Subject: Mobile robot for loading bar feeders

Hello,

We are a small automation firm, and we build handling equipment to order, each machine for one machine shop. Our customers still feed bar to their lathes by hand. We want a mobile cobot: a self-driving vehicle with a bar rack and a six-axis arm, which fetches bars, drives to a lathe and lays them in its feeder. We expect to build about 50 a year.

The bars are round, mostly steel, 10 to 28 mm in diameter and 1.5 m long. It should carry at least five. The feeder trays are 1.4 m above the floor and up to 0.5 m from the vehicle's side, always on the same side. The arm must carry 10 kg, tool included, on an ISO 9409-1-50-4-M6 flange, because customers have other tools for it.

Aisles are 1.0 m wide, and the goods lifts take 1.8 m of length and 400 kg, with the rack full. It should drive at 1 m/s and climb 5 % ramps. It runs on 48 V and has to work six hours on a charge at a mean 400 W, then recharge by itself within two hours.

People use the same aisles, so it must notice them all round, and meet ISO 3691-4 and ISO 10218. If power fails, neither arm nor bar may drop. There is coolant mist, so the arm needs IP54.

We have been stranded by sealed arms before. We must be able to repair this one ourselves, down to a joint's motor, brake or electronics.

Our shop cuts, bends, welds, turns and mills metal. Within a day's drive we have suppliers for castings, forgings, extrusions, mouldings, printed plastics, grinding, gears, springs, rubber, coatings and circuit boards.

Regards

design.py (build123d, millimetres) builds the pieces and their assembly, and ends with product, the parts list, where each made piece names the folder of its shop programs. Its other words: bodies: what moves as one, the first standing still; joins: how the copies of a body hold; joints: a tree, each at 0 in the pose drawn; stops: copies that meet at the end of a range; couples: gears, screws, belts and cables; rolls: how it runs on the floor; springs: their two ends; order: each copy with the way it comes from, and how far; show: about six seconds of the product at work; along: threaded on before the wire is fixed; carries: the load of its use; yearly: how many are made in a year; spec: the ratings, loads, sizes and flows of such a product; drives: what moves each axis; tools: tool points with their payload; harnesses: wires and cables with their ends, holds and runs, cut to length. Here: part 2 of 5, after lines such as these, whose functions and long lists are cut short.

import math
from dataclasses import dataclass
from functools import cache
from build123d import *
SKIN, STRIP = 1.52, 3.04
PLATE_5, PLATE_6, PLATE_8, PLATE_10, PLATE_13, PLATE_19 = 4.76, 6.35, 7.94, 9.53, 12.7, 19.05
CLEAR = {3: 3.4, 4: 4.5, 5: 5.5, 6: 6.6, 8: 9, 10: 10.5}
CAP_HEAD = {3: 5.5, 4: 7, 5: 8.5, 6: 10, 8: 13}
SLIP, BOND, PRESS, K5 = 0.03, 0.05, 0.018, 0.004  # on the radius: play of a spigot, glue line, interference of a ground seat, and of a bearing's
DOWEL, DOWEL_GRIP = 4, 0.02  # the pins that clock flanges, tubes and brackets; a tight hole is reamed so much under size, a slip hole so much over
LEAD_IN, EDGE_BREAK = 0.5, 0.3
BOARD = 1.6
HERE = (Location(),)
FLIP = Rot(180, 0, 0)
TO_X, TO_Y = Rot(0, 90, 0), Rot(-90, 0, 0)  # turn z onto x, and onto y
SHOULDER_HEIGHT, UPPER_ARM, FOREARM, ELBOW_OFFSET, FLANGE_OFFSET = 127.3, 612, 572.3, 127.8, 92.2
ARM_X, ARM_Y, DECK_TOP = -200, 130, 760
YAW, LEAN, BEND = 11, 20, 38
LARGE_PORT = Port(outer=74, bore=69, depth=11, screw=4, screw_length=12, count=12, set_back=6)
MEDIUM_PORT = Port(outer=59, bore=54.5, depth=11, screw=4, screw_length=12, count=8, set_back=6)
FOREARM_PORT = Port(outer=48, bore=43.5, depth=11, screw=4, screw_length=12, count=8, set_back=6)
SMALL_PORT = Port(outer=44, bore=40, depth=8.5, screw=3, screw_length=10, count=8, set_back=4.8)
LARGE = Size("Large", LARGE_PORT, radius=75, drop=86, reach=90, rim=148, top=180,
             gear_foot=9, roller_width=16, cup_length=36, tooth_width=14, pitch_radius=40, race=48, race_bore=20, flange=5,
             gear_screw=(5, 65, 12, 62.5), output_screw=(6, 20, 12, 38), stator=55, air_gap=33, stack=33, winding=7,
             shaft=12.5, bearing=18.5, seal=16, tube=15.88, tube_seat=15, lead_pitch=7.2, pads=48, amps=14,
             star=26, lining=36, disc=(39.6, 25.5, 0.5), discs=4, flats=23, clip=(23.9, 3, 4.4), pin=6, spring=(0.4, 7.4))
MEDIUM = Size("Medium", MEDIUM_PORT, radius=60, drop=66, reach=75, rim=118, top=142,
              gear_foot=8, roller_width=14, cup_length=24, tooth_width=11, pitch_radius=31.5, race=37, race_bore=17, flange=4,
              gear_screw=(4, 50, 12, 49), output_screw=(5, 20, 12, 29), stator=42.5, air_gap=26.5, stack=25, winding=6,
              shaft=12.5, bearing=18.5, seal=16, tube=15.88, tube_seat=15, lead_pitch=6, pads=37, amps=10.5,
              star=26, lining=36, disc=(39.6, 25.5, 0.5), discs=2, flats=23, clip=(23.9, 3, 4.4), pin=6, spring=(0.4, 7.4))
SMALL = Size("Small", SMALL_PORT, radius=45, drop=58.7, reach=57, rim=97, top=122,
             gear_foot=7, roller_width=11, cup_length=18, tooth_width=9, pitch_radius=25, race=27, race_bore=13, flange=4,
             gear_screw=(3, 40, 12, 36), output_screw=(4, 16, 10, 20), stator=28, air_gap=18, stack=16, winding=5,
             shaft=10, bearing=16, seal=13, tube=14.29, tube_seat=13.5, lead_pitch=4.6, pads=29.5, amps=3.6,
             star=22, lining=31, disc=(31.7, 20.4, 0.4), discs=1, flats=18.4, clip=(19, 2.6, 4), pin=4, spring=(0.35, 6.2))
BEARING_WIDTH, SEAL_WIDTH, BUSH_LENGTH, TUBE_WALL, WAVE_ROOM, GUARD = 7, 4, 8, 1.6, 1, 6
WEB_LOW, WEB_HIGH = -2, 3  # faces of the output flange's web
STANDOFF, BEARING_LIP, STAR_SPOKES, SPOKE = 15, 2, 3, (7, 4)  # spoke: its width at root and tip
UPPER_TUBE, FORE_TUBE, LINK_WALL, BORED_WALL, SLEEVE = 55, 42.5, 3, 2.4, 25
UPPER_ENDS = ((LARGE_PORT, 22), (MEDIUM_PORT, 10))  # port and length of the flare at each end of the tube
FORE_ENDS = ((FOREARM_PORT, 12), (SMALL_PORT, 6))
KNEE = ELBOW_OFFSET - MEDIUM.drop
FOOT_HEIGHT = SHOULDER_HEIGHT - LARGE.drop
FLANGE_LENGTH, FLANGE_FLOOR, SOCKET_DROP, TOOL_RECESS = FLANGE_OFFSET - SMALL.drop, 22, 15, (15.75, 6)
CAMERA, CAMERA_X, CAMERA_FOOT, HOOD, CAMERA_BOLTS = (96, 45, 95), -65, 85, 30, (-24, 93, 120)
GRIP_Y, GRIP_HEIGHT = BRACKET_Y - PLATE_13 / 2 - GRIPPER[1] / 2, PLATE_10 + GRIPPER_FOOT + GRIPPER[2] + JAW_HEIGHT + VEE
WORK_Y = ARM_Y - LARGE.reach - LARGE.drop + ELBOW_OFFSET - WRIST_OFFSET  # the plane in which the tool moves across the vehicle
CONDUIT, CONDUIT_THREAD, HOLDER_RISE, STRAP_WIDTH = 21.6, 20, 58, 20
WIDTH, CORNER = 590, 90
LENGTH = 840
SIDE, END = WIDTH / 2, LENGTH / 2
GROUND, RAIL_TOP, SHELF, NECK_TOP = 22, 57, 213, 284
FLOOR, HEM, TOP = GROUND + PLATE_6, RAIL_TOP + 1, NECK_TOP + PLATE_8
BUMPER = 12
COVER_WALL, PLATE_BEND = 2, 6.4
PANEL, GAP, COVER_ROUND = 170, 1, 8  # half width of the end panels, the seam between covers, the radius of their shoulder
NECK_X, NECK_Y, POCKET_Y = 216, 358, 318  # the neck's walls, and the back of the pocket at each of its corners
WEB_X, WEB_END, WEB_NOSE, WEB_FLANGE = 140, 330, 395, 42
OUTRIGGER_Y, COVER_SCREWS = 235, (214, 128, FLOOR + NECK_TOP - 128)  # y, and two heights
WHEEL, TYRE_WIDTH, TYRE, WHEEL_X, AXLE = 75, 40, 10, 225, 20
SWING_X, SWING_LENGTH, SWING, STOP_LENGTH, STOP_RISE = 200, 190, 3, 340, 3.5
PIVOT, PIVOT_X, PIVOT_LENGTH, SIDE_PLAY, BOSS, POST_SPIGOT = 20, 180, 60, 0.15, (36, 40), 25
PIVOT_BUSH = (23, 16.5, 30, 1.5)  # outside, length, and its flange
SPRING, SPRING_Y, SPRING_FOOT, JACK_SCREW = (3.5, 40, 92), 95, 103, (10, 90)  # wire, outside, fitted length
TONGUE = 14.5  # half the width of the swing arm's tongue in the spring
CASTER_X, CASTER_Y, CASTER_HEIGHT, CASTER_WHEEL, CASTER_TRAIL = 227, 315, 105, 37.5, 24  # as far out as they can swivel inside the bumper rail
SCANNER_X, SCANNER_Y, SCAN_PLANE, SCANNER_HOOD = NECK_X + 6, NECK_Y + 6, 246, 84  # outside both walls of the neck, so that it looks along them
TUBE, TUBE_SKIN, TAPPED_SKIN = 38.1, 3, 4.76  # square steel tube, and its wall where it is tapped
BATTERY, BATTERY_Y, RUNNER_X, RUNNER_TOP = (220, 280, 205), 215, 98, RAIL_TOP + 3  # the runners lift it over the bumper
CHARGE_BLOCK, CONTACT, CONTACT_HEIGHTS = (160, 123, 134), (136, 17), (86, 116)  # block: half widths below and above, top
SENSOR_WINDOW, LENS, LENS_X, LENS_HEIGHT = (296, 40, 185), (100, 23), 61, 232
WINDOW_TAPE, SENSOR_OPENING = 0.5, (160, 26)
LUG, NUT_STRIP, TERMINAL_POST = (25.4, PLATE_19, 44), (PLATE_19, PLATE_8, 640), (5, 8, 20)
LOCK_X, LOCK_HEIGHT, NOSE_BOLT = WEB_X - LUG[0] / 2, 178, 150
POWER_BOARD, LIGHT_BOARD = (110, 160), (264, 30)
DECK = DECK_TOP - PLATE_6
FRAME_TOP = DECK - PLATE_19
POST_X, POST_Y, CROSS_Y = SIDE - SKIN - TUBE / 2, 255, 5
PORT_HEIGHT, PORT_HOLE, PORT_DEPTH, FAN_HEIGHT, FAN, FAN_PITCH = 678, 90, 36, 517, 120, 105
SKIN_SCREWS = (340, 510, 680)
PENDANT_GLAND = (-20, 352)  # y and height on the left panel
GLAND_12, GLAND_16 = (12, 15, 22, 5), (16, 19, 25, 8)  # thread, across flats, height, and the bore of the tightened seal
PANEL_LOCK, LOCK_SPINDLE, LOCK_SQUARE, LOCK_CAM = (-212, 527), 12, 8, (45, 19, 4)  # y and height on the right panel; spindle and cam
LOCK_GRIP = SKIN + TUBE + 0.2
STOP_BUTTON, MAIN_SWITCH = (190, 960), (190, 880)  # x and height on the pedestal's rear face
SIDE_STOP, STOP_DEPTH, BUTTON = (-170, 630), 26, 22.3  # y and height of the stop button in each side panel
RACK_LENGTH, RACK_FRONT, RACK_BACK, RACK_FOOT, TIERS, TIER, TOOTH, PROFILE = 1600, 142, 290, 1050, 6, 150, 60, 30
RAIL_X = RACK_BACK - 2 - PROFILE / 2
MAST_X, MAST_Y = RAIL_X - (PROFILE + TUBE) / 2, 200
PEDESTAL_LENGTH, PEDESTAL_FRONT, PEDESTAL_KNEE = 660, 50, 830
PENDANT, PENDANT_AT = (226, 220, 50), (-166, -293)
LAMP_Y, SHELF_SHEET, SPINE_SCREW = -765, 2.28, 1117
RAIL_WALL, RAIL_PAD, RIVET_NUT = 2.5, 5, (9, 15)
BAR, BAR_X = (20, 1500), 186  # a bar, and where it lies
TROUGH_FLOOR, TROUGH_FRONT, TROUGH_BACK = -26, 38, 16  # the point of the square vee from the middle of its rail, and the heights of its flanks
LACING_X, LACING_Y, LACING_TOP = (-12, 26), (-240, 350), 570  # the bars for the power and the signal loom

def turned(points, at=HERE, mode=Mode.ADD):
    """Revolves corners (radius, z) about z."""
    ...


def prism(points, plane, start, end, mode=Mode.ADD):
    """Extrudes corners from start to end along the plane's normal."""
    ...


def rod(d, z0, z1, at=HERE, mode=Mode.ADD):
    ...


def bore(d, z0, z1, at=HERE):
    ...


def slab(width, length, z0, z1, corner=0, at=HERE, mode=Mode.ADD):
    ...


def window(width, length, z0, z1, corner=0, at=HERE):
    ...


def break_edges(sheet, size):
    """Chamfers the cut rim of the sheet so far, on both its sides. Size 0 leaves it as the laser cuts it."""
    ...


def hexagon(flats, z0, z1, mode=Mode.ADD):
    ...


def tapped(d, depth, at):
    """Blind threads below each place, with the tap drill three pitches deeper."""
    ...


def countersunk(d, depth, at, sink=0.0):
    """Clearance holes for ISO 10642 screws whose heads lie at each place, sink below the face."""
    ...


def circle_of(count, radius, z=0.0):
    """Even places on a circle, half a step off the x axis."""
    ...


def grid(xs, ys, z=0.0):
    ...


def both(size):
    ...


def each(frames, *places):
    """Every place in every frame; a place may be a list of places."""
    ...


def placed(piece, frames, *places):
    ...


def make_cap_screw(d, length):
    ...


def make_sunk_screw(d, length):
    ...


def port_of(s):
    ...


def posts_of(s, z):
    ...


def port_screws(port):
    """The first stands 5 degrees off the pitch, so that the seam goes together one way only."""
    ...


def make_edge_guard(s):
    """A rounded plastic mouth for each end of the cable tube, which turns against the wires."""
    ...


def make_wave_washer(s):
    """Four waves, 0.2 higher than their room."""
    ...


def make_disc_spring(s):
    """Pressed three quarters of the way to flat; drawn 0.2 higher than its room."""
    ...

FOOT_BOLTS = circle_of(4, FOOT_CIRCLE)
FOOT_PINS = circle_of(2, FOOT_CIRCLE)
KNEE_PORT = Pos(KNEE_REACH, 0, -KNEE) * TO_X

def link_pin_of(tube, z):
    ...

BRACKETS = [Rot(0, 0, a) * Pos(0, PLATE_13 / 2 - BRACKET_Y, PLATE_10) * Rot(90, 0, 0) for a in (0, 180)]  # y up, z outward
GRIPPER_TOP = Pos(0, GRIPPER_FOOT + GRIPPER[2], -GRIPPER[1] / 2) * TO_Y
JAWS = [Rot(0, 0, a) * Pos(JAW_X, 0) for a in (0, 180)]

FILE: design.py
# ---------------------------------------------------------------- Where the arm's modules stand: each has a frame for its housing and one for its output
BASE_OUT = Pos(ARM_X, ARM_Y, DECK_TOP + FOOT_HEIGHT)
BASE = BASE_OUT * Rot(0, 0, -90 - YAW)
SHOULDER_OUT = BASE * port_of(LARGE)
SHOULDER = SHOULDER_OUT * Rot(0, 0, 180 + LEAN)
ELBOW = SHOULDER * Pos(UPPER_ARM, 0, LARGE.drop - MEDIUM.drop) * Rot(0, 0, 180)
ELBOW_OUT = ELBOW * Rot(0, 0, 180 - BEND)
WRIST_1 = ELBOW_OUT * Pos(FOREARM, 0, SMALL.drop - KNEE) * Rot(0, 180, 0)
WRIST_1_OUT = WRIST_1 * Rot(0, 0, LEAN - BEND - 90)
WRIST_2 = WRIST_1_OUT * port_of(SMALL).inverse()
WRIST_2_OUT = WRIST_2 * Rot(0, 0, -90)
WRIST_3 = WRIST_2_OUT * port_of(SMALL).inverse()
WRIST_3_OUT = WRIST_3 * Rot(0, 0, 180 - YAW)
TOOL = WRIST_3_OUT * Pos(0, 0, -FLANGE_LENGTH) * FLIP

HOUSINGS = {LARGE: [BASE, SHOULDER], MEDIUM: [ELBOW], SMALL: [WRIST_1, WRIST_2, WRIST_3]}
OUTPUTS = {LARGE: [BASE_OUT, SHOULDER_OUT], MEDIUM: [ELBOW_OUT], SMALL: [WRIST_1_OUT, WRIST_2_OUT, WRIST_3_OUT]}
UPPER_ROOT, UPPER_TIP = SHOULDER * port_of(LARGE), ELBOW * port_of(MEDIUM)
FORE_ROOT, FORE_TIP = ELBOW_OUT * KNEE_PORT, WRIST_1 * port_of(SMALL)
PORTS = {LARGE_PORT: [BASE_OUT, SHOULDER_OUT, UPPER_ROOT], MEDIUM_PORT: [UPPER_TIP, ELBOW_OUT], FOREARM_PORT: [FORE_ROOT], SMALL_PORT: [FORE_TIP, *OUTPUTS[SMALL]]}
SHARED = {LARGE: (LARGE, MEDIUM), SMALL: (SMALL,)}  # the medium joint has the large one's brake, wave washer and edge guards
BRAKES = {size: [frame * Pos(0, 0, s.deck) for s in joints for frame in HOUSINGS[s]] for size, joints in SHARED.items()}
SOLENOIDS = [frame * Pos(-s.pin_radius, 0, STANDOFF + BOARD) for s in BRAKES for frame in BRAKES[s]]
UPPER_STRAPS = [UPPER_ROOT * Pos(0, 0, z) * Rot(0, 0, -90) for z in (85, 365)]
FORE_STRAPS = [FORE_ROOT * Pos(0, 0, z) * Rot(0, 0, -90) for z in (65, 180)]
HOLDERS = each(UPPER_STRAPS, Pos(UPPER_TUBE + HOLDER_RISE, 0)) + each(FORE_STRAPS, Pos(FORE_TUBE + HOLDER_RISE, 0))
LINK_PINS = [frame * link_pin_of(tube, flare + SLEEVE / 2) for tube, frames, ends in ((UPPER_TUBE, (UPPER_ROOT, UPPER_TIP), UPPER_ENDS), (FORE_TUBE, (FORE_ROOT, FORE_TIP), FORE_ENDS))
             for frame, (_, flare) in zip(frames, ends)]
TOOL_BRACKETS = each([TOOL], BRACKETS)
TOOL_JAWS = each(TOOL_BRACKETS, GRIPPER_TOP, JAWS)
CAMERA_BACK = TOOL_BRACKETS[0] * Pos(CAMERA_X, 0, PLATE_13)
CAMERA_FRONT = CAMERA_BACK * Pos(0, 0, CAMERA[1])


def housed(make, s, *heights):
    """Copies of a piece in every housing of one size."""
    return placed(make(s), HOUSINGS[s], [Pos(0, 0, z) for z in heights or [0]])


def driven(make, s, height=0.0):
    """Copies of a piece on every output of one size."""
    return placed(make(s), OUTPUTS[s], Pos(0, 0, height))


def gear_screws(s):
    return placed(make_cap_screw(*s.gear_screw[:2]), HOUSINGS[s], circle_of(*s.gear_screw[2:], s.gear_foot), FLIP)


def output_screws(s):
    return placed(make_cap_screw(*s.output_screw[:2]), OUTPUTS[s], circle_of(*s.output_screw[2:], WEB_LOW), FLIP)


def wave_washers(size):
    return [copy for s in SHARED[size] for copy in placed(make_wave_washer(size), HOUSINGS[s], Pos(0, 0, s.front_bearing - WAVE_ROOM))]


def disc_springs(size):
    return [copy for s in SHARED[size] for copy in placed(make_disc_spring(size), HOUSINGS[s], [Pos(0, 0, s.deck + s.disc_seat + k * s.disc[2]) for k in range(s.discs)])]


def on_brakes(make, size, *heights):
    return placed(make(size), BRAKES[size], [Pos(0, 0, z) for z in heights])


def edge_guards(size):
    return [copy for s in SHARED[size] for copy in placed(make_edge_guard(size), OUTPUTS[s], [Pos(0, 0, WEB_LOW) * FLIP, Pos(0, 0, s.tube_top)])]


def seam_screws(port):
    return placed(make_sunk_screw(port.screw, port.screw_length), PORTS[port], port_screws(port))


def on_posts(piece, height):
    return [copy for s in HOUSINGS for copy in placed(piece, HOUSINGS[s], posts_of(s, height(s)))]


# ---------------------------------------------------------------- Chassis
HALF_TURNS = [Location(), Rot(0, 0, 180)]
TO_FRONT, TO_LEFT = Rot(90, 0, 0), Rot(0, -90, 0)
CASTERS = grid(both(CASTER_X), both(CASTER_Y))
CASTER_BOLTS = grid(both(30), both(30))
CASTER_PLATES = [place * Pos(0, 0, CASTER_HEIGHT + PLATE_10 / 2) * Rot(180 * (place.position.Y > 0), 180 * (place.position.X < 0), 0) for place in CASTERS]
CORNER_SCREWS = [Pos(x, y, z) * turn for x in both(SIDE - 27) for y, turn in zip(both(OUTRIGGER_Y), (TO_Y, TO_FRONT)) for z in COVER_SCREWS[1:]]  # from the wheel bays
STRIP_X, STRIP_BOLTS = WEB_X - 24, (-305, -140, 140, 305)
TOP_BOLTS = grid(both(STRIP_X), STRIP_BOLTS)
SPRINGS = grid(both(SWING_X + PLATE_13 / 2), [SPRING_Y])
SWINGS = [Location(Plane.YZ.offset(x)) * Pos(0, WHEEL) for x in (SWING_X, -SWING_X - PLATE_13)]
AXLES = [Pos(SWING_X, 0, WHEEL) * TO_X, Pos(-SWING_X, 0, WHEEL) * TO_LEFT]  # z outward, y to the rear
SWING_PIVOT = Pos(-SWING_LENGTH, 0)
SWING_STOP = SWING_PIVOT * Rot(0, 0, STOP_RISE) * Pos(STOP_LENGTH, 0)
SWING_POSTS = [Pos(0, at.position.X, at.position.Y) * axle * Pos(0, 0, PIVOT_X - SWING_X) for axle in AXLES for at in (SWING_PIVOT, SWING_STOP)]
PIVOTS, BUSHES = SWING_POSTS[::2], [Pos(0, 0, SIDE_PLAY), Pos(0, 0, PIVOT_LENGTH - SIDE_PLAY) * FLIP]
DRIVE_BOLTS = circle_of(4, 35)
HUB = WHEEL_X - SWING_X
RETAINERS = [Pos(0, BATTERY_Y, FLOOR) * turn * Pos(0, BATTERY[1] / 2) for turn in HALF_TURNS]
RETAINER_FEET, RETAINER_EARS = grid(both(70), [23]), each(grid(both(40), [0], 55), TO_Y)
SCANNER_FOOT = CASTER_HEIGHT + PLATE_10 + TUBE
SCANNERS = each(HALF_TURNS, Pos(SCANNER_X, -SCANNER_Y, SCANNER_FOOT))
SCANNER_EARS = grid(both(SCANNER_HOOD / 2 + 4), [0])
AERIALS = each(HALF_TURNS, Pos(-245, -295, SHELF))
POWER_BOARD_AT = Pos(-68, -190, FLOOR + STANDOFF)
POWER_POSTS = grid(both(POWER_BOARD[0] / 2 - 5), (5 - POWER_BOARD[1] / 2, 0, POWER_BOARD[1] / 2 - 5))
RISERS = [*grid((-28, 42), [-195]), Pos(22, 5)]  # cable holes in the top plate
FLOOR_TIES, WEB_TIES, WEB_WINDOWS = grid([4], (-300, -160), FLOOR), each(grid([WEB_X], (-110, 0, 110), 252), TO_X), each(grid([WEB_X], both(150), 185), TO_X)
TIE_SLOTS = grid(both(6), [0])
NECK_SCREWS = grid(both(70), [14 - NECK_Y])
POST_FEET = [Pos(x, y, TOP) * turn for x, turn in zip((POST_X, -POST_X), HALF_TURNS) for y in both(POST_Y)]
POST_BOLTS = grid([-8], both(36))
CONTACTS = [Pos(0, 4 - WEB_NOSE - PLATE_5 - PLATE_19, z) * TO_FRONT for z in CONTACT_HEIGHTS]
CONTACT_SCREWS, TERMINAL = grid(both(58), [0]), Pos(45, 0)
TERMINAL_ENDS = each(CONTACTS, TERMINAL, Pos(0, 0, -TERMINAL_POST[2]))
BLOCK_SCREWS = each(grid(both(105), [-WEB_NOSE], 95), TO_Y)
SENSOR_AT = Pos(0, 26 - WEB_NOSE, SENSOR_WINDOW[2] - 15)
SENSOR_SCREWS = grid(both(47), [0])
LIGHTS_AT = Pos(0, -NECK_Y, LENS_HEIGHT) * TO_FRONT
LIGHT_POSTS = grid((6 - LIGHT_BOARD[0] / 2, 0, LIGHT_BOARD[0] / 2 - 6), [0])
LOCKS = each(grid(both(LOCK_X), [END], LOCK_HEIGHT), TO_Y)
NOSE_LUGS = each(grid(both(LOCK_X), [-WEB_NOSE], NOSE_BOLT), TO_FRONT)
LUGS = each(each(HALF_TURNS, LOCKS) + each(grid(both(LOCK_X), [END], 85), TO_Y), Pos(0, 0, -SKIN)) + NOSE_LUGS  # for locks and nose plate; the others back front panel and hatch
PULL_SCREWS = each(grid(both(28), [END], 72), TO_Y)
SIDE_SCREWS = [Pos(SIDE, y, z) * TO_X for y in both(COVER_SCREWS[0]) for z in COVER_SCREWS[1:]]


@dataclass(frozen=True)
class Unit:
    """A bought box that is screwed down by two flanges, with its sockets (x, y) on top."""
    size: tuple
    place: tuple
    sockets: tuple

    at = property(lambda u: Pos(*u.place))
    screws = property(lambda u: grid(both(u.size[0] / 2 - 9) if u.size[0] > 70 else [0], both(u.size[1] / 2 + 8)))

    def socket(self, k):
        return self.at * Pos(*self.sockets[k], self.size[2] + 3)


def rows(xs, count, pitch):
    return tuple((x, (k - (count - 1) / 2) * pitch) for x in xs for k in range(count))


WHEEL_DRIVER = Unit((100, 150, 45), (72, -170, FLOOR), ((30, 55), (-25, 55), (0, -60), (-30, -10), (30, -10)))
CONTACTOR = Unit((56, 50, 60), (72, -320, FLOOR), ((-18, 0), (0, 16), (18, -10)))
ARM_CONTROLLER = Unit((168, 420, 150), (-110, 125, TOP), ((-60, 5), (30, -165), (60, -115), (60, 115), (-40, -145), (20, 45), (20, 70)))
COMPUTER = Unit((150, 220, 62), (115, 240, TOP), rows((-50, 0, 50), 5, 42))
SAFETY_CONTROLLER = Unit((110, 216, 75), (120, -10, TOP), (*rows((-35, 0, 35), 4, 40), (35, -95), (-35, -95)))
CONVERTER = Unit((110, 110, 50), (-140, -260, TOP), rows([30], 2, 60))
LOW_UNITS, HIGH_UNITS = (WHEEL_DRIVER, CONTACTOR), (ARM_CONTROLLER, COMPUTER, SAFETY_CONTROLLER, CONVERTER)


def unit_screws(units):
    return [Pos(*u.place[:2]) * screw for u in units for screw in u.screws]


def bent(points, thickness, radius, plane, start, end):
    """Sheet that is bent along a line of corners (u, v), and lies to the left of it; a third number is that bend's own radius."""
    near, far, inside, points = [], [], [(*p, radius)[2] for p in points], [p[:2] for p in points]
    for k, (corner, radius) in enumerate(zip(points, inside)):
        ways = [(Vector(b) - Vector(a)).normalized() for a, b in zip(points[max(k - 1, 0):k + 1], points[max(k, 1):k + 2])]
        left = Vector(0, 0, 1).cross(ways[0] + ways[-1]) / (1 + ways[0].dot(ways[-1]))
        radii = [(-radius,), (-radius - thickness,)][::-1 if ways[0].cross(ways[-1]).Z > 0 else 1] if len(ways) == 2 else [(), ()]
        near.append((*corner, *radii[0]))
        far.append((corner[0] + thickness * left.X, corner[1] + thickness * left.Y, *radii[1]))
    prism(near + far[::-1], plane, start, end)


def footprint(inset, z0, z1, mode=Mode.ADD):
    slab(WIDTH - 2 * inset, LENGTH - 2 * inset, z0, z1, CORNER - inset, mode=mode)


def front_of(y):
    split(bisect_by=Plane.XZ.offset(y), keep=Keep.TOP)


@cache
def make_floor_plate(edge=EDGE_BREAK):
    with BuildPart() as plate:
        footprint(STRIP, GROUND, FLOOR)
        bore(2 * (CASTER_TRAIL + CASTER_WHEEL) + 3, GROUND, FLOOR, CASTERS)
        window(40, 60, GROUND, FLOOR, at=grid(both(SIDE), both(CASTER_Y)))  # the bumper rail closes these
        window(80, 160, GROUND, FLOOR, 8, grid(both(SWING_X + 34), [0]))
        window(120, 50, GROUND, FLOOR, 8, grid(both(SWING_X - 34), [0]))  # the gearbox dips into it
        window(6, 10, -PLATE_6, 0, 2.8, each(FLOOR_TIES, TIE_SLOTS))
        break_edges(PLATE_6, edge)
        bore(6, GROUND - FLOOR, 0, each(RETAINERS, RETAINER_FEET))
        bore(4, GROUND, FLOOR, unit_screws(LOW_UNITS))
        bore(3, -STANDOFF - PLATE_6, 0, each([POWER_BOARD_AT], POWER_POSTS))
    return plate.part


@cache
def make_bumper_rail(edge=EDGE_BREAK):
    with BuildPart() as rail:
        footprint(0, GROUND, RAIL_TOP)
        footprint(STRIP, GROUND, RAIL_TOP, Mode.SUBTRACT)
        front_of(GAP / 2)
        break_edges(STRIP, edge)
        bore(10, -STRIP, 0, [BUMPER_LEAD])
    return rail.part


BUMPER_LEAD = Pos(SIDE, -180, 42) * TO_X


@cache
def make_bumper():
    with BuildPart() as bumper:
        footprint(-BUMPER, GROUND + 1, RAIL_TOP)
        fillet(bumper.edges().filter_by(Plane.XY), BUMPER - 1)
        footprint(0, GROUND, HEM, Mode.SUBTRACT)
        front_of(GAP / 2)
    return bumper.part


@cache
def make_chassis_web():
    x = WEB_X + PLATE_5
    with BuildPart() as web:
        bent([(x, FLOOR), (x, NECK_TOP), (WEB_X - WEB_FLANGE, NECK_TOP)], PLATE_5, PLATE_BEND, Plane.XZ, -WEB_END, WEB_END)
        for side in both(1):
            prism([(side * WEB_END, FLOOR), (side * WEB_NOSE, FLOOR), (side * WEB_NOSE, SHELF - 15), (side * WEB_END, SHELF - 6)], Plane.YZ, WEB_X, x)
        window(200, 124, 0, x, 30, [Pos(0, 0, FLOOR + 100) * TO_X])  # for the drive, and for a hand to the battery's plugs
        window(80, 100, 0, x, at=[Pos(0, 0, FLOOR) * TO_X])
        window(90, 120, 0, PLATE_5, 20, WEB_WINDOWS)
        window(6, 10, 0, PLATE_5, 2.8, each(WEB_TIES, TIE_SLOTS))
        bore(POST_SPIGOT + 0.2, 0, x, [Pos(0, y, post.position.Z) * TO_X for post in SWING_POSTS[:2] for y in both(post.position.Y)])  # for either side
        bore(CLEAR[6], NECK_TOP - PLATE_5, NECK_TOP, TOP_BOLTS)
    return web.part


@cache
def make_nut_strip():
    """Under the web's flange, where it gives the top plate's screws their thread."""
    with BuildPart() as strip:
        Box(*NUT_STRIP)
        bore(6, -PLATE_8, PLATE_8, [Pos(0, 0, z) * TO_Y for z in STRIP_BOLTS])
    return strip.part


@cache
def make_battery_runner():
    """Its ramp starts just under the sill."""
    front, sill = BATTERY_Y - BATTERY[1] / 2, END - STRIP - 0.5
    with BuildPart() as runner:
        prism([(front, FLOOR), (sill, FLOOR), (sill, RAIL_TOP - 1), (sill - 30, RUNNER_TOP, -50), (front, RUNNER_TOP)], Plane.YZ, -PLATE_6 / 2, PLATE_6 / 2)
    return runner.part


@cache
def make_outrigger():
    """Full height inside the neck; its arm reaches out under the covers' shoulder. It is the same either way up."""
    x, y, root, middle = SIDE - SKIN, OUTRIGGER_Y + PLATE_5, WEB_X + PLATE_5, (FLOOR + NECK_TOP) / 2
    high, low = NECK_TOP - middle, SHELF - COVER_ROUND - middle
    with BuildPart() as outrigger:
        bent([(root, -y), (x, -y), (x, 34 - y)], PLATE_5, PLATE_BEND, Plane.XY, -low, low)
        prism([(root, -high), (NECK_X - 3, -high), (NECK_X - 3, high), (root, high)], Plane.XZ, OUTRIGGER_Y, y)
        window(76, 62, 0, y, 16, [Pos(root + 58, 0) * TO_FRONT])
        bore(4, -10, 0, each([Pos(0, 0, -middle)], SIDE_SCREWS[:2]))
        bore(CLEAR[4], -PLATE_5, 0, each([Pos(0, 0, -middle)], CORNER_SCREWS))
    return outrigger.part


@cache
def make_caster_plate():
    """Turned over for the other side."""
    web, rim, l, half = WEB_X + PLATE_5 - CASTER_X, SIDE - 8 - CASTER_X, CASTER_Y - OUTRIGGER_Y - PLATE_5, PLATE_10 / 2
    with BuildPart() as plate:
        prism([(web + 10, l), (web + 10, l - 28, -3), (web, l - 28), (web, -55, 20), (rim, -55, 20), (rim, l - 28), (rim - 10, l - 28, -3), (rim - 10, l)], Plane.XY, -half, half)
        bore(8, -half, half, CASTER_BOLTS)
    return plate.part


def square_tube(z0, z1, wall=TUBE_SKIN):
    slab(TUBE, TUBE, z0, z1, wall + 1)
    window(TUBE - 2 * wall, TUBE - 2 * wall, z0, z1, 1)


@cache
def make_scanner_stand():
    with BuildPart() as stand:
        square_tube(-50, 50, TAPPED_SKIN)
        bore(4, 0, TUBE / 2, each([TO_LEFT], SCANNER_EARS))
    return stand.part


@cache
def make_nose_plate():
    """Comes off with the charge block and the camera on it, which opens the power bay from the front."""
    y, top = -WEB_NOSE - PLATE_5, SENSOR_AT.position.Z
    ear = [(WEB_X + 8, HEM), (WEB_X + 8, NOSE_BOLT + 13, -6), (LOCK_X - 15, NOSE_BOLT + 13, -6), (LOCK_X - 15, top - 30, -6)]
    with BuildPart() as plate:
        bent([(y + 46, top), (y, top), (y, HEM)], PLATE_5, PLATE_BEND, Plane.YZ, -75, 75)
        prism(ear + [(-x, *rest) for x, *rest in ear[::-1]], Plane.XZ, WEB_NOSE, -y)
        bore(CLEAR[6], 0, PLATE_5, NOSE_LUGS)
        window(150, 66, 0, -y, 10, [Pos(0, 0, sum(CONTACT_HEIGHTS) / 2 - 2) * TO_FRONT])
        bore(CLEAR[5], -PLATE_5, 0, BLOCK_SCREWS)
        bore(CLEAR[4], -PLATE_5, 0, each([SENSOR_AT], SENSOR_SCREWS))
    return plate.part


@cache
def make_hatch_lug():
    with BuildPart() as lug:
        slab(*LUG[:2], -LUG[2], 0)
        tapped(6, 13, HERE)
    return lug.part


@cache
def make_pivot_post():
    """Its spigot finds a hole in the web."""
    web, spigot, body = WEB_X + PLATE_5 - PIVOT_X, POST_SPIGOT / 2, BOSS[1] / 2
    with BuildPart() as post:
        turned([(0, web - 4.5), (spigot, web - 4.5, LEAD_IN), (spigot, web), (body, web, 1), (body, 0, 1), (0, 0)])
        tapped(16, 25, HERE)
    return post.part


@cache
def make_pivot_boss(stock=0.0):
    """Welded into the swing arm. It holds two bushes far apart, which take the wheel's tilting moment."""
    start, plate, hole = SIDE_PLAY + PIVOT_BUSH[3], SWING_X - PIVOT_X, PIVOT_BUSH[0] / 2 - stock
    with BuildPart() as boss:
        turned([(hole, start), (BOSS[1] / 2, start, 1), (BOSS[1] / 2, plate), (BOSS[0] / 2, plate), (BOSS[0] / 2, PIVOT_LENGTH - start, 1), (hole, PIVOT_LENGTH - start)])
    return boss.part


@cache
def make_pivot_bush():
    outside, length, flange, thick = PIVOT_BUSH
    hole, seat = PIVOT / 2 + 0.02, outside / 2 + 0.025
    with BuildPart() as bush:
        turned([(hole, 0, LEAD_IN), (flange / 2, 0), (flange / 2, thick), (seat, thick), (seat, length, LEAD_IN), (hole, length)])
    return bush.part


@cache
def make_shoulder_screw():
    """ISO 7379, 20 x 60."""
    with BuildPart() as screw:
        turned([(0, -22), (8, -22, 1), (8, 0), (PIVOT / 2 - 0.02, 0, 0.3), (PIVOT / 2 - 0.02, PIVOT_LENGTH), (15, PIVOT_LENGTH), (15, PIVOT_LENGTH + 14, 1), (0, PIVOT_LENGTH + 14)])
        hexagon(10, PIVOT_LENGTH + 6, PIVOT_LENGTH + 14, Mode.SUBTRACT)
    return screw.part


@cache
def make_swing_arm():
    """Pivot in front, drive in the middle, a tongue for the spring, and a slot whose ends stop its swing; nothing guides it sideways there."""
    seat, travel, nose, tail = SPRING_FOOT - WHEEL, STOP_LENGTH * math.sin(math.radians(SWING)), -SWING_LENGTH - 32, STOP_LENGTH - SWING_LENGTH + 26
    with BuildPart() as arm:
        prism([(nose, -32, -28), (-36, -39, -20), (36, -39, -20), (tail, -12, -15), (tail, 62, -15), (SPRING_Y + 26, 62, -10), (SPRING_Y + 26, seat, -4),
               (SPRING_Y + TONGUE, seat), (SPRING_Y + TONGUE, seat + 12, 3), (SPRING_Y - TONGUE, seat + 12, 3), (SPRING_Y - TONGUE, seat), (SPRING_Y - 26, seat, -8),
               (36, 42, -20), (-36, 42, -20), (nose, 32, -28)], Plane.XY, 0, PLATE_13)
        bore(50.4, 0, PLATE_13)
        bore(CLEAR[6], 0, PLATE_13, DRIVE_BOLTS)
        bore(BOSS[0] + 0.3, 0, PLATE_13, [SWING_PIVOT])
        window(PIVOT + 2.5, PIVOT + 2 * travel, 0, PLATE_13, PIVOT / 2, [SWING_STOP])
    return arm.part


@cache
def make_spring_seat():
    """A screw through the top plate presses it down, once that plate is on."""
    low, tip, cup, point = SPRING_FOOT + SPRING[2], TOP - JACK_SCREW[1], CLEAR[JACK_SCREW[0]] / 2, 0.44 * JACK_SCREW[0]
    spigot, rim = SPRING[1] / 2 - SPRING[0] - 1, SPRING[1] / 2 + 0.25
    with BuildPart() as seat:
        turned([(0, low - 12), (spigot, low - 12, 2), (spigot, low), (rim, low, LEAD_IN), (rim, tip + 6, LEAD_IN), (cup, tip + 6), (cup, tip + 0.6 * (cup - point)), (0, tip - 0.6 * point)])
    return seat.part


@cache
def make_wheel_drive():
    with BuildPart() as drive:
        turned([(0, -88), (40, -88), (40, -30), (38, -30), (38, -24), (40, -24), (40, 0), (25, 0), (25, 10, 1), (AXLE / 2 + 2.6, 10), (AXLE / 2 + 2.6, -10), (0, -10)])
        slab(60, 60, -160, -88, 8)
        slab(58, 58, -192, -160, 14)
        bore(6, -14, 0, DRIVE_BOLTS)
    return drive.part


@cache
def make_wheel_shaft():
    with BuildPart() as shaft:
        turned([(0, -9.9), (AXLE / 2 + 2.5, -9.9), (AXLE / 2 + 2.5, HUB), (AXLE / 2 - 0.01, HUB), (AXLE / 2 - 0.01, HUB + 29, LEAD_IN), (0, HUB + 29)])
        slab(6, 5.98, HUB + 2, HUB + 27, at=[Pos(AXLE / 2 - 0.5, 0)])  # key, DIN 6885
        bore(6, HUB + 11, HUB + 29)
    return shaft.part


@cache
def make_wheel_hub():
    rim = WHEEL - TYRE
    with BuildPart() as hub:
        turned([(AXLE / 2, 0, LEAD_IN), (rim, 0, 1), (rim, TYRE_WIDTH, 1), (rim - 7, TYRE_WIDTH), (rim - 10, 30, -3), (AXLE / 2, 30, LEAD_IN)])
        window(AXLE / 2 + 2.8, 6, 0, TYRE_WIDTH, at=[Pos(AXLE / 4 + 1.4, 0)])
    return hub.part


@cache
def make_tyre():
    with BuildPart() as tyre:
        turned([(WHEEL - TYRE + BOND, 0), (WHEEL, 0, -4), (WHEEL, TYRE_WIDTH, -4), (WHEEL - TYRE + BOND, TYRE_WIDTH)])
    return tyre.part


@cache
def make_caster_top():
    with BuildPart() as top:
        slab(80, 80, CASTER_HEIGHT - 5, CASTER_HEIGHT, 9)
        rod(62, CASTER_HEIGHT - 14, CASTER_HEIGHT - 5)
        bore(CLEAR[8], CASTER_HEIGHT - 5, CASTER_HEIGHT, CASTER_BOLTS)
    return top.part


@cache
def make_caster_fork():
    crown = CASTER_HEIGHT - 14.1
    with BuildPart() as fork:
        prism([(-22, crown - 6), (CASTER_TRAIL - 10, CASTER_WHEEL - 11, -8), (CASTER_TRAIL + 17, CASTER_WHEEL - 11, -8), (22, crown - 6)], Plane.YZ, -20, 20)
        window(32, 120, 0, crown - 10)
        rod(62, crown - 6, crown)
        rod(12, -23, 23, [Pos(0, CASTER_TRAIL, CASTER_WHEEL) * TO_X])
    return fork.part


@cache
def make_caster_wheel():
    with BuildPart() as wheel:
        turned([(6.05, -15.5), (CASTER_WHEEL, -15.5, -10), (CASTER_WHEEL, 15.5, -10), (6.05, 15.5)])
    return wheel.part

@cache
def make_battery():
    with BuildPart() as battery:
        slab(*BATTERY[:2], RUNNER_TOP, RUNNER_TOP + BATTERY[2], 8, [Pos(0, BATTERY_Y)])
        window(110, 26, -14, 0, 10, [RETAINERS[0] * Pos(0, 0, 150) * TO_Y])
        slab(170, 60, 0, 4, 3, [RETAINERS[1] * Pos(0, 0, 185) * TO_Y])
        bore(6, -10, 0, each(RETAINERS[:1], RETAINER_EARS))
    return battery.part


@cache
def make_battery_retainer():
    with BuildPart() as retainer:
        bent([(0, 68), (0, 0), (35, 0)], STRIP, 3.2, Plane.YZ, -90, 90)
        bore(CLEAR[6], 0, STRIP, RETAINER_FEET + RETAINER_EARS)
    return retainer.part


@cache
def make_unit(u):
    width, length, height = u.size
    with BuildPart() as unit:
        slab(width, length, 0, height, 3)
        slab(width, length + 30, 0, 3, 3)
        slab(16, 14, height, height + 3, 1, [Pos(*socket) for socket in u.sockets])
        window(4, 5, 10, height - 8, at=grid(both(width / 2), range(14 - length // 2, length // 2 - 10, 14)))
        bore(CLEAR[4], 0, 3, u.screws)
    return unit.part


@cache
def make_power_board():
    with BuildPart() as board:
        slab(*POWER_BOARD, 0, BOARD, 3)
        bore(3.2, 0, BOARD, POWER_POSTS)
    return board.part


@cache
def make_light_board():
    with BuildPart() as board:
        slab(*LIGHT_BOARD, 0, BOARD, 2)
        bore(3.2, 0, BOARD, LIGHT_POSTS)
    return board.part


@cache
def make_top_plate(edge=EDGE_BREAK):
    with BuildPart() as plate:
        footprint(0, NECK_TOP, TOP)
        bore(60, NECK_TOP, TOP, RISERS)
        window(70, 390, NECK_TOP, TOP, 20, [Pos(-65, 125)])
        break_edges(PLATE_8, edge)
        bore(5, NECK_TOP, TOP, each(LACING_BARS, LACING_FEET))
        bore(JACK_SCREW[0], NECK_TOP, TOP, SPRINGS)
        countersunk(6, PLATE_8, each(TOP_BOLTS, Pos(0, 0, TOP)))
        bore(CLEAR[4], NECK_TOP, TOP, NECK_SCREWS)
        bore(8, -PLATE_8, 0, each(POST_FEET, POST_BOLTS))
        bore(4, NECK_TOP, TOP, unit_screws(HIGH_UNITS))
    return plate.part


@cache
def make_grommet(hole, plate):
    r = hole / 2
    with BuildPart() as grommet:
        turned([(r - 2, -plate, -0.8), (r, -plate), (r, 0), (r + 3, 0), (r + 3, 2), (r - 2, 2, -1.5)])
    return grommet.part


# ---------------------------------------------------------------- The vehicle's covers and sensors
BLOCK_OUTLINE = [(-CHARGE_BLOCK[0], HEM), (CHARGE_BLOCK[0], HEM), (CHARGE_BLOCK[1], CHARGE_BLOCK[2], -10), (-CHARGE_BLOCK[1], CHARGE_BLOCK[2], -10)]
SIDE_END = OUTRIGGER_Y + PLATE_5


@cache
def make_corner_cover(side):
    """A front corner, which pulls off sideways: side 1 is slotted for the scanner, side -1 carries an aerial. Wall, shelf, and the neck's wall round the pocket."""
    wall, x0, y0, slot = COVER_WALL, PANEL + GAP, SIDE_END + GAP, SCANNER_HOOD + 3
    bosses = each(CORNER_SCREWS[4:6] if side > 0 else CORNER_SCREWS[:2], Pos(0, 0, -PLATE_5))
    with BuildPart() as cover:
        footprint(0, HEM, SHELF)
        fillet(cover.edges().group_by(Axis.Z)[-1], COVER_ROUND)
        with BuildPart(mode=Mode.SUBTRACT) as room:
            footprint(wall, HEM, SHELF - wall)
            fillet(room.edges().group_by(Axis.Z)[-1], COVER_ROUND - wall)
        slab(200, 200, HEM, SHELF, at=[Pos(side * (x0 + 100), -y0 - 100)], mode=Mode.INTERSECT)
        neck = ((x0, POCKET_Y), (NECK_X, POCKET_Y, -COVER_ROUND), (NECK_X, y0), (NECK_X - wall, y0), (NECK_X - wall, POCKET_Y - wall, wall - COVER_ROUND), (x0, POCKET_Y - wall))
        prism([(side * x, -y, *more) for x, y, *more in neck], Plane.XY, SHELF - 1, NECK_TOP - 0.5)
        rod(11, -16, 0, bosses)
        for x, _, z in (boss.position for boss in bosses):
            prism([(x, -y0), (side * (SIDE - 1), -y0), (side * (SIDE - 1), -y0 - 70), (x, -y0 - 14)], Plane.XY, z - 1.5, z + 1.5)
        bore(5, -12, 0, bosses)
        if side > 0:
            window(2 * slot, slot, SHELF - 7, SHELF, slot / 2 - 0.5, [Pos(SCANNER_X - slot / 2, -SCANNER_Y)])
        else:
            bore(6.5, -7, 0, AERIALS[:1])
    return cover.part


def end_cover(half, *top):
    """Skirt, shelf and the neck's wall, whose ends are bent back to line the corner pockets."""
    bent([*top, (-NECK_Y, SHELF), (-END, SHELF, COVER_ROUND - SKIN), (-END, HEM)], SKIN, 2, Plane.YZ, -half, half)
    x = half + 4
    bent([(-x, -POCKET_Y - GAP), (-x, -NECK_Y), (x, -NECK_Y), (x, -POCKET_Y - GAP)], SKIN, 2, Plane.XY, SHELF + 4, NECK_TOP - 5)


@cache
def make_front_panel(edge=EDGE_BREAK):
    with BuildPart() as panel:
        end_cover(PANEL, (26 - NECK_Y, NECK_TOP), (-NECK_Y, NECK_TOP))
        prism([(x + math.copysign(0.6, x), z + 0.5 * bool(more), *more) for x, z, *more in BLOCK_OUTLINE], Plane.XZ, END - 5, END, Mode.SUBTRACT)
        window(*SENSOR_OPENING, END - 5, END, 4, [Pos(0, 0, SENSOR_WINDOW[2]) * TO_FRONT])
        window(LENS[0] - 8, LENS[1] - 8, -SKIN, 0, 2, each([LIGHTS_AT], grid(both(LENS_X), [0])))
        break_edges(SKIN, edge)
        bore(4.2, -SKIN, 0, each([LIGHTS_AT], LIGHT_POSTS))
        bore(5.4, NECK_TOP - SKIN, NECK_TOP, NECK_SCREWS)
    return panel.part


@cache
def make_battery_hatch(edge=EDGE_BREAK):
    """With a finger notch in each side. It takes the neck's wall with it, and the battery slides out."""
    half = PANEL - 3
    with BuildPart() as hatch:
        end_cover(half, (-NECK_Y, NECK_TOP - 0.5))
        for side in both(1):
            prism([(side * x, z) for x, z in ((half, 135), (half - 15, 145), (half - 15, 191), (half, 199))], Plane.XZ, END - SKIN, END, Mode.SUBTRACT)
        break_edges(SKIN, edge)
        bore(8, -SKIN, 0, each(HALF_TURNS[1:], LOCKS))
        bore(5.4, -SKIN, 0, each(HALF_TURNS[1:], PULL_SCREWS))
    return hatch.part


@cache
def make_hatch_pull():
    with BuildPart() as pull:
        prism([(-60, HEM), (60, HEM), (44, 86, -3), (-44, 86, -3)], Plane.XZ, -END - 4, -END)
        bore(CLEAR[4], 0, 4, PULL_SCREWS)
    return pull.part


@cache
def make_hatch_lock():
    """DIN 653, M6 x 12, slotted."""
    with BuildPart() as lock:
        turned([(0, -12), (3, -12, LEAD_IN), (3, 0), (12, 0), (12, 5, 1), (0, 5)])
        window(24, 1.6, 3, 5)
    return lock.part


@cache
def make_clinch_nut():
    with BuildPart() as nut:
        turned([(2, -0.9), (2.7, -0.9), (2.7, 0), (3.95, 0), (3.95, 2), (2, 2)])
    return nut.part


@cache
def make_side_cover(edge=EDGE_BREAK):
    with BuildPart() as cover:
        bent([(SIDE, HEM), (SIDE, SHELF, COVER_ROUND - SKIN), (NECK_X, SHELF), (NECK_X, NECK_TOP - 0.5)], SKIN, 2, Plane.XZ, -SIDE_END, SIDE_END)
        break_edges(SKIN, edge)
        bore(CLEAR[4], -SKIN, 0, SIDE_SCREWS)
    return cover.part


@cache
def make_charge_block():
    back = WEB_NOSE + PLATE_5
    with BuildPart() as block:
        prism(BLOCK_OUTLINE, Plane.XZ, back, back + PLATE_19)
        window(CONTACT[0] + 0.6, CONTACT[1] + 0.6, 0, 4, 3.3, CONTACTS)
        bore(CLEAR[5], 4 - PLATE_19, 0, each(CONTACTS, CONTACT_SCREWS))
        bore(CLEAR[10], 4 - PLATE_19, 0, each(CONTACTS, TERMINAL))
        tapped(5, 13, each(BLOCK_SCREWS, Pos(0, 0, -PLATE_5)))
    return block.part


@cache
def make_charge_contact():
    with BuildPart() as contact:
        slab(*CONTACT, 0, PLATE_6, 3)
        bore(5, 0, PLATE_6, [*CONTACT_SCREWS, TERMINAL])
    return contact.part


@cache
def make_pane(width, height):
    with BuildPart() as pane:
        slab(width, height, 0, 2, 4)
    return pane.part


@cache
def make_window_tape():
    """Double-sided foam tape, on which the long acrylic window can grow against its steel panel."""
    with BuildPart() as tape:
        slab(*SENSOR_WINDOW[:2], 0, WINDOW_TAPE, 4)
        window(*SENSOR_OPENING, 0, WINDOW_TAPE, 4)
    return tape.part


@cache
def make_depth_camera():
    with BuildPart() as camera:
        slab(124, 29, -12, 30, 8, [Pos(0, 0, 14.5) * TO_FRONT])
        bore(11, 29, 30, each(grid((-47, 0, 47), [0], 14.5), TO_FRONT))
        bore(4, 0, 7, SENSOR_SCREWS)
    return camera.part


@cache
def make_scanner():
    hood, plane, r = SHELF - 7 - SCANNER_FOOT, SCAN_PLANE - SCANNER_FOOT, SCANNER_HOOD / 2
    with BuildPart() as scanner:
        slab(78, 78, 0, hood, 16)
        slab(102, 24, 0, 5, 4)
        turned([(0, hood), (r, hood), (r, plane - 16), (r - 6, plane - 14), (r, plane + 14), (r, plane + 26, -4), (0, plane + 26)])
        bore(CLEAR[4], 0, 5, SCANNER_EARS)
    return scanner.part


@cache
def make_aerial():
    """It stays under the scanners' plane."""
    with BuildPart() as aerial:
        turned([(0, -11), (3, -11), (3, 0), (11, 0), (11, 4), (9, 6), (9, 18, -6), (0, 18)])
    return aerial.part


@cache
def make_nut(d, flats, height):
    with BuildPart() as nut:
        hexagon(flats, 0, height)
        bore(d, 0, height)
    return nut.part


# ---------------------------------------------------------------- Cabinet
RAIL_HEIGHT = FRAME_TOP - TUBE / 2
RAIL_BOLTS = (-215, -60, 40, 130, 215)
DECK_SCREWS = [*grid((-270, -40, 120), both(POST_Y)), Pos(-270, -100)]
FOOT_AT = Pos(ARM_X, ARM_Y)
MASTS = grid([MAST_X], both(MAST_Y))
MAST_BOLTS = grid((-60, 0), both(34))
MAST_HOLE = 24  # for a cable, through foot, deck and arm plate
CONDUIT_AT = Pos(-10, 310)
DECK_SPIGOT = 10  # the fitting's thread passes the deck, and keeps the cables off its edge
DECK_GLANDS = grid((182, 218), [120], DECK_TOP)  # they seal the deck under the rack, aside of what drips from its notches
CONDUIT_MOUTH = CONDUIT_AT * Pos(0, -62, DECK_TOP + 30) * TO_FRONT
LACING_BARS, LACING_FEET = grid(LACING_X, [0]), grid([0], (LACING_Y[0] - 30, LACING_Y[1] + 30))
TRAY_SCREWS = each([Pos(*PENDANT_AT)], grid(both(50), both(75)))
PORT_AT, FAN_AT = (Pos(0, -END, z) * TO_FRONT for z in (PORT_HEIGHT, FAN_HEIGHT))
FANS = [FAN_AT * Pos(0, 0, -SKIN), HALF_TURNS[1] * FAN_AT * Pos(0, 0, -SKIN - 25) * FLIP]  # the front one blows in, the rear one out
FAN_SCREWS = grid(both(FAN_PITCH / 2), both(FAN_PITCH / 2))
END_SCREWS = [Pos(x, -POST_Y - 9, z) * turn for x, turn in ((SIDE, TO_X), (-SIDE, TO_LEFT)) for z in SKIN_SCREWS]
PANEL_SCREWS = [Pos(SIDE, y, z) * TO_X for y in both(POST_Y - 9) for z in SKIN_SCREWS]
STOP_AT, SWITCH_AT = (Pos(x, PEDESTAL_LENGTH / 2, z) * TO_Y for x, z in (STOP_BUTTON, MAIN_SWITCH))
SIDE_STOPS = [Pos(x, *SIDE_STOP) * turn for x, turn in ((SIDE, TO_X), (-SIDE, TO_LEFT))]
GLAND_AT = Pos(-SIDE, *PENDANT_GLAND) * TO_LEFT
PANEL_LOCKS = each(HALF_TURNS, Pos(SIDE, *PANEL_LOCK) * TO_X)
PORT_SCREWS = grid(both(22), [0])


@cache
def make_frame_post():
    with BuildPart() as post:
        square_tube(TOP + PLATE_8, FRAME_TOP - TUBE, TAPPED_SKIN)
        bore(4, 0, TUBE / 2, [Pos(0, y, z) * TO_X for y in both(9) for z in SKIN_SCREWS])
    return post.part


@cache
def make_post_foot():
    with BuildPart() as foot:
        slab(56, 96, 0, PLATE_8, 4, [Pos(TUBE / 2 - 28.5, 0)])
        bore(CLEAR[8], 0, PLATE_8, [*POST_BOLTS, *HERE])
    return foot.part


@cache
def make_frame_rail():
    """The arm plate's screws pass the lower wall and clamp only the upper one."""
    with BuildPart() as rail:
        square_tube(-POST_Y - TUBE / 2, POST_Y + TUBE / 2)
        bore(CLEAR[8], -TUBE, 0, [Pos(0, 0, z) * TO_Y for z in RAIL_BOLTS])
        bore(CAP_HEAD[8] + 1, 0, TUBE, [Pos(0, 0, z) * TO_Y for z in RAIL_BOLTS])
    return rail.part


@cache
def make_cross_rail():
    with BuildPart() as rail:
        square_tube(TUBE / 2 - POST_X, POST_X - TUBE / 2)
        bore(CLEAR[4], 0, TUBE, [TO_X])  # vent
    return rail.part


@cache
def make_arm_plate():
    """Spans the frame under the deck, and carries the arm and the rack."""
    with BuildPart() as plate:
        slab(WIDTH - 8, 2 * POST_Y + TUBE, FRAME_TOP, DECK, 8)
        window(370, 210, FRAME_TOP, DECK, 25, [Pos(-55, -122)])
        window(205, 200, FRAME_TOP, DECK, 25, [Pos(28, 128)])
        window(80, 270, FRAME_TOP, DECK, 25, [Pos(200, 0)])
        bore(70, FRAME_TOP, DECK, [FOOT_AT])
        bore(MAST_HOLE, FRAME_TOP, DECK, MASTS)
        bore(8, FRAME_TOP, DECK, grid(both(POST_X), RAIL_BOLTS) + each([FOOT_AT], FOOT_BOLTS) + each(MASTS, MAST_BOLTS))
        bore(8 - DOWEL_GRIP, FRAME_TOP, DECK, each([FOOT_AT], FOOT_PINS))
        bore(5, FRAME_TOP, DECK, DECK_SCREWS)
    return plate.part


@cache
def make_deck(edge=EDGE_BREAK):
    with BuildPart() as deck:
        footprint(-1, DECK, DECK_TOP)
        bore(60, DECK, DECK_TOP, [FOOT_AT])
        break_edges(PLATE_6, edge)
        bore(GLAND_12[0], -PLATE_6, 0, DECK_GLANDS)
        bore(CLEAR[8], DECK, DECK_TOP, each([FOOT_AT], FOOT_BOLTS + FOOT_PINS) + each(MASTS, MAST_BOLTS))
        bore(MAST_HOLE, DECK, DECK_TOP, MASTS)
        bore(CONDUIT_THREAD, DECK, DECK_TOP, [CONDUIT_AT])
        bore(4, DECK, DECK_TOP, TRAY_SCREWS)
        countersunk(5, PLATE_6, each(DECK_SCREWS, Pos(0, 0, DECK_TOP)))
    return deck.part


@cache
def make_lacing_bar():
    """The cabinet's looms are tied along it."""
    front, back = LACING_Y
    with BuildPart() as bar:
        bent([(front - 44, TOP), (front, TOP), (front, LACING_TOP), (back, LACING_TOP), (back, TOP), (back + 44, TOP)], PLATE_6, 9, Plane.YZ, -8, 8)
        bore(CLEAR[5], TOP, TOP + PLATE_6, LACING_FEET)
    return bar.part


@cache
def make_deck_fitting():
    mouth = (CONDUIT_AT * Pos(0, 0, DECK_TOP)).inverse() * CONDUIT_MOUTH
    with BuildPart() as fitting:
        prism([(18, 0), (18, 48, -30), (-30, 48), (-30, 0)], Plane.YZ, -18, 18)
        rod(30, -32, 0, [mouth])
        rod(CONDUIT_THREAD, -DECK_SPIGOT, 0)
        prism([(15, 3), (15, 45, -27), (-27, 45), (-27, 3)], Plane.YZ, -15, 15, Mode.SUBTRACT)
        bore(CONDUIT, -36, 0, [mouth])
        bore(16, -DECK_SPIGOT, 3)
    return fitting.part


@cache
def make_end_skin(edge=EDGE_BREAK):
    with BuildPart() as skin:
        footprint(0, TOP + GAP, DECK - GAP)
        footprint(SKIN, TOP, DECK, Mode.SUBTRACT)
        front_of(POST_Y + GAP / 2)
        bore(PORT_HOLE, -SKIN, 0, [PORT_AT])
        bore(FAN - 6, -SKIN, 0, [FAN_AT])
        break_edges(SKIN, edge)
        bore(CLEAR[4], -SKIN, 0, each([FAN_AT], FAN_SCREWS) + END_SCREWS)
    return skin.part


def make_side_panel(turn, edge=EDGE_BREAK):
    y = POST_Y - GAP / 2
    with BuildPart() as panel:
        prism([(-y, TOP + GAP), (y, TOP + GAP), (y, DECK - GAP), (-y, DECK - GAP)], Plane(turn * Location(Plane.YZ)), SIDE - SKIN, SIDE)
        bore(16.3, -SKIN, 0, [GLAND_AT])
        bore(PORT_HOLE, -SKIN, 0, SIDE_STOPS)
        bore(BUTTON, -SKIN, 0, PANEL_LOCKS)
        break_edges(SKIN, edge)
        bore(CLEAR[4], -SKIN, 0, each([turn], PANEL_SCREWS))
    return panel.part


def funnel(depth, hole):
    mouth = PORT_HOLE / 2
    turned([(mouth, -SKIN), (mouth + 14, -SKIN), (mouth + 14, -SKIN - 2.5), (mouth + 2, -SKIN - 2.5), (32, -depth - 3), (hole / 2, -depth - 3), (hole / 2, -depth), (30, -depth)])


@cache
def make_port_cup():
    """The funnel behind the round port, with a camera at its floor."""
    with BuildPart() as cup:
        funnel(PORT_DEPTH, 24.4)
        bore(CLEAR[3], -PORT_DEPTH - 3, -PORT_DEPTH, PORT_SCREWS)
    return cup.part


@cache
def make_stop_cup():
    """Keeps a stop button inside the bumper's outline."""
    with BuildPart() as cup:
        funnel(STOP_DEPTH, BUTTON)
    return cup.part


@cache
def make_port_camera():
    with BuildPart() as camera:
        slab(54, 40, -26, 0, 4)
        turned([(0, 0), (12, 0), (12, 22, 1), (9, 22), (8, 19), (0, 20)])
        bore(3, -7, 0, PORT_SCREWS)
    return camera.part


@cache
def make_fan():
    with BuildPart() as fan:
        slab(FAN, FAN, -25, 0, 5)
        bore(FAN - 4, -25, 0)
        slab(FAN - 2, 5, -25, -22, at=[Rot(0, 0, a) for a in (45, 135)])
        rod(42, -25, -20)
        bore(CLEAR[4], -25, 0, FAN_SCREWS)
    return fan.part


@cache
def make_fan_rotor():
    with BuildPart() as rotor:
        rod(42, -19.9, -2)
        slab(37, 22, -0.7, 0.7, 2, each(circle_of(7, 37, -11), Rot(40, 0, 0)))
    return rotor.part


@cache
def make_fan_grille():
    with BuildPart() as grille:
        slab(FAN, FAN, 0, 7, 5)
        for radius in range(16, 57, 8):
            turned([(radius - 5, 3), (radius, 3), (radius, 7), (radius - 5, 7)], mode=Mode.SUBTRACT)
        slab(FAN, 3, 4, 7, at=[Rot(0, 0, a) for a in (45, 135)])
        bore(FAN - 6, 0, 4)
        countersunk(4, 7, each(FAN_SCREWS, Pos(0, 0, 7)))
    return grille.part


@cache
def make_stop_button():
    with BuildPart() as button:
        turned([(0, -40), (10, -40), (10, -12), (11, -12), (11, 0), (15, 0), (15, 10), (11, 12), (11, 20), (20, 22), (20, 34, -7), (0, 36)])
    return button.part


@cache
def make_main_switch():
    with BuildPart() as switch:
        turned([(0, -40), (10, -40), (10, -12), (11, -12), (11, 0), (15, 0), (15, 9, 2), (0, 9)])
        slab(34, 8, 9, 26, 3, [Rot(0, 0, 30)])
    return switch.part


@cache
def make_gland(thread, flats, height, hole):
    neck, dome = 0.4 * flats, 0.56 * flats
    with BuildPart() as gland:
        turned([(0, -8), (thread / 2, -8), (thread / 2, 1), (0, 1)])
        turned([(0, 1), (neck, 1), (neck, 5.5), (dome, 5.5), (dome, height - 6), (neck, height), (0, height)])
        hexagon(flats, 0, 3.5)
        bore(hole, -8, height)
    return gland.part


@cache
def make_panel_lock():
    """The housing of a quarter-turn lock."""
    hole, barrel = LOCK_SPINDLE / 2 + 0.05, 11
    with BuildPart() as lock:
        turned([(hole, 0.2 - LOCK_GRIP), (barrel, 0.2 - LOCK_GRIP, LEAD_IN), (barrel, 0), (14, 0), (14, 4, 1.5), (hole, 4)])
    return lock.part


@cache
def make_lock_knob():
    with BuildPart() as knob:
        turned([(0, -LOCK_GRIP), (LOCK_SPINDLE / 2, -LOCK_GRIP), (LOCK_SPINDLE / 2, 4), (11, 4), (11, 7, 1), (0, 7)])
        slab(30, 7, 5, BUMPER, 3)
        slab(LOCK_SQUARE, LOCK_SQUARE, 0.3 - LOCK_GRIP - LOCK_CAM[2], -LOCK_GRIP, 0.5)
        bore(5, -LOCK_GRIP - LOCK_CAM[2], 9 - LOCK_GRIP)
    return knob.part


@cache
def make_lock_cam():
    """Reaches behind the frame's post."""
    reach, width, thick = LOCK_CAM
    with BuildPart() as cam:
        slab(width, reach + width / 2, -thick, 0, 6, [Pos(0, width / 4 - reach / 2)])
        window(LOCK_SQUARE + 0.1, LOCK_SQUARE + 0.1, -thick, 0)
    return cam.part


@cache
def make_pendant_tray(edge=EDGE_BREAK):
    w, l = PENDANT[0] / 2, PENDANT[1] / 2 + 3
    with BuildPart() as tray:
        bent([(-l - SKIN, 14), (-l - SKIN, 0), (l + SKIN, 0), (l + SKIN, 14)], SKIN, 2, Plane.YZ, 8 - w, w - 8)
        bent([(-w - 3 - SKIN, 14), (-w - 3 - SKIN, 0), (w + 3 + SKIN, 0), (w + 3 + SKIN, 14)], SKIN, 2, Plane.XZ, -80, 80)
        break_edges(SKIN, edge)
        bore(CLEAR[4], 0, SKIN, each([Pos(*PENDANT_AT).inverse()], TRAY_SCREWS))
    return tray.part


@cache
def make_pendant():
    width, length, height = PENDANT
    with BuildPart() as pendant:
        slab(width, length, 4, height, 30)
        fillet(pendant.edges().filter_by(Plane.XY), 12)
        rod(24, 0, 4, grid(both(85), both(70)))
        window(width - 44, length - 76, height - 3, height, 3, [Pos(0, 14)])
        rod(16, 0, 14, [PENDANT_LEAD])
    return pendant.part


PENDANT_FOOT = Pos(*PENDANT_AT, DECK_TOP + SKIN)
PENDANT_LEAD = Pos(-PENDANT[0] / 2, 40, 28) * TO_LEFT


@cache
def make_pendant_screen():
    with BuildPart() as screen:
        slab(PENDANT[0] - 47, PENDANT[1] - 79, PENDANT[2] - 3, PENDANT[2] - 1, 3, [Pos(0, 14)])
    return screen.part


@cache
def make_pendant_stop():
    with BuildPart() as button:
        turned([(0, 0), (11, 0), (11, 4), (17, 6), (17, 14, -5), (0, 15)])
    return button.part


# ---------------------------------------------------------------- Bar rack
TIER_HEIGHTS = [RACK_FOOT + TOOTH / 2 + k * TIER for k in range(TIERS)]
STUB_HEIGHTS = (DECK_TOP + 45, RACK_FOOT - 45)
SHELF_SCREWS, WALL_SCREWS, PEDESTAL_SCREWS = range(-700, 701, 200), (-740, 0, 740), both(280)
RAIL_BACK = RAIL_X + PROFILE / 2
MAST_NUTS = [Pos(TUBE / 2, 0, z) * TO_X for z in (*STUB_HEIGHTS, *TIER_HEIGHTS)]
LAMP_AT = Pos(RAIL_X - 7, LAMP_Y, TIER_HEIGHTS[-1] + PROFILE / 2)
SPINE_SCREWS = each([Pos(RAIL_X, 0, SPINE_SCREW)], [TO_FRONT, TO_Y], Pos(0, 0, RACK_LENGTH / 2))
LAMP_SCREWS = grid([7], (32, 46))
LAMP_TIES = grid([RAIL_X], (-640, -480, -320), LAMP_AT.position.Z)
GRIP_NOTCHES = grid([RACK_FRONT], (WORK_Y - GRIP_Y, WORK_Y + GRIP_Y))
BARS = [Pos(BAR_X, 0, z + TROUGH_FLOOR + BAR[0] / math.sqrt(2)) for z in TIER_HEIGHTS[3:]]


def profile_rail(length):
    """Extruded square section with a screw channel on two webs, and pads for threads. Its screws pass back and channel, and clamp the front pad to the mast."""
    slab(PROFILE, PROFILE, -length / 2, length / 2, 2)
    window(PROFILE - 2 * RAIL_WALL, PROFILE - 2 * RAIL_WALL, -length / 2, length / 2, 1.5)
    slab(RAIL_PAD, 12, -length / 2, length / 2, 1, [Rot(0, 0, a) * Pos((PROFILE - RAIL_PAD) / 2, 0) for a in (0, 90, 180)])
    slab(1.2 * PROFILE, 2.5, -length / 2, length / 2, at=[Rot(0, 0, 45)])
    rod(11, -length / 2, length / 2)
    bore(5, -length / 2, length / 2)
    bore(CLEAR[6], -PROFILE / 2, 0, [Pos(0, 0, z) * TO_X for z in both(MAST_Y)])
    bore(CAP_HEAD[6] + 1, -PROFILE / 4, PROFILE / 2, [Pos(0, 0, z) * TO_X for z in both(MAST_Y)])


@cache
def make_rack_rail():
    """Lies along y with its own y up."""
    with BuildPart() as rail:
        profile_rail(RACK_LENGTH)
        bore(6, RACK_LENGTH / 2 - 15, RACK_LENGTH / 2, [Location(), FLIP])
        bore(4, PROFILE / 2 - RAIL_PAD, PROFILE / 2, [Pos(0, 0, z) * TO_X for z in WALL_SCREWS] + [Pos(0, 0, z) * TO_LEFT for z in SHELF_SCREWS])
        bore(4, PROFILE / 2 - RAIL_PAD, PROFILE / 2, [Pos(0, 0, -LAMP_Y - screw.position.Y) * TO_Y for screw in LAMP_SCREWS])
    return rail.part
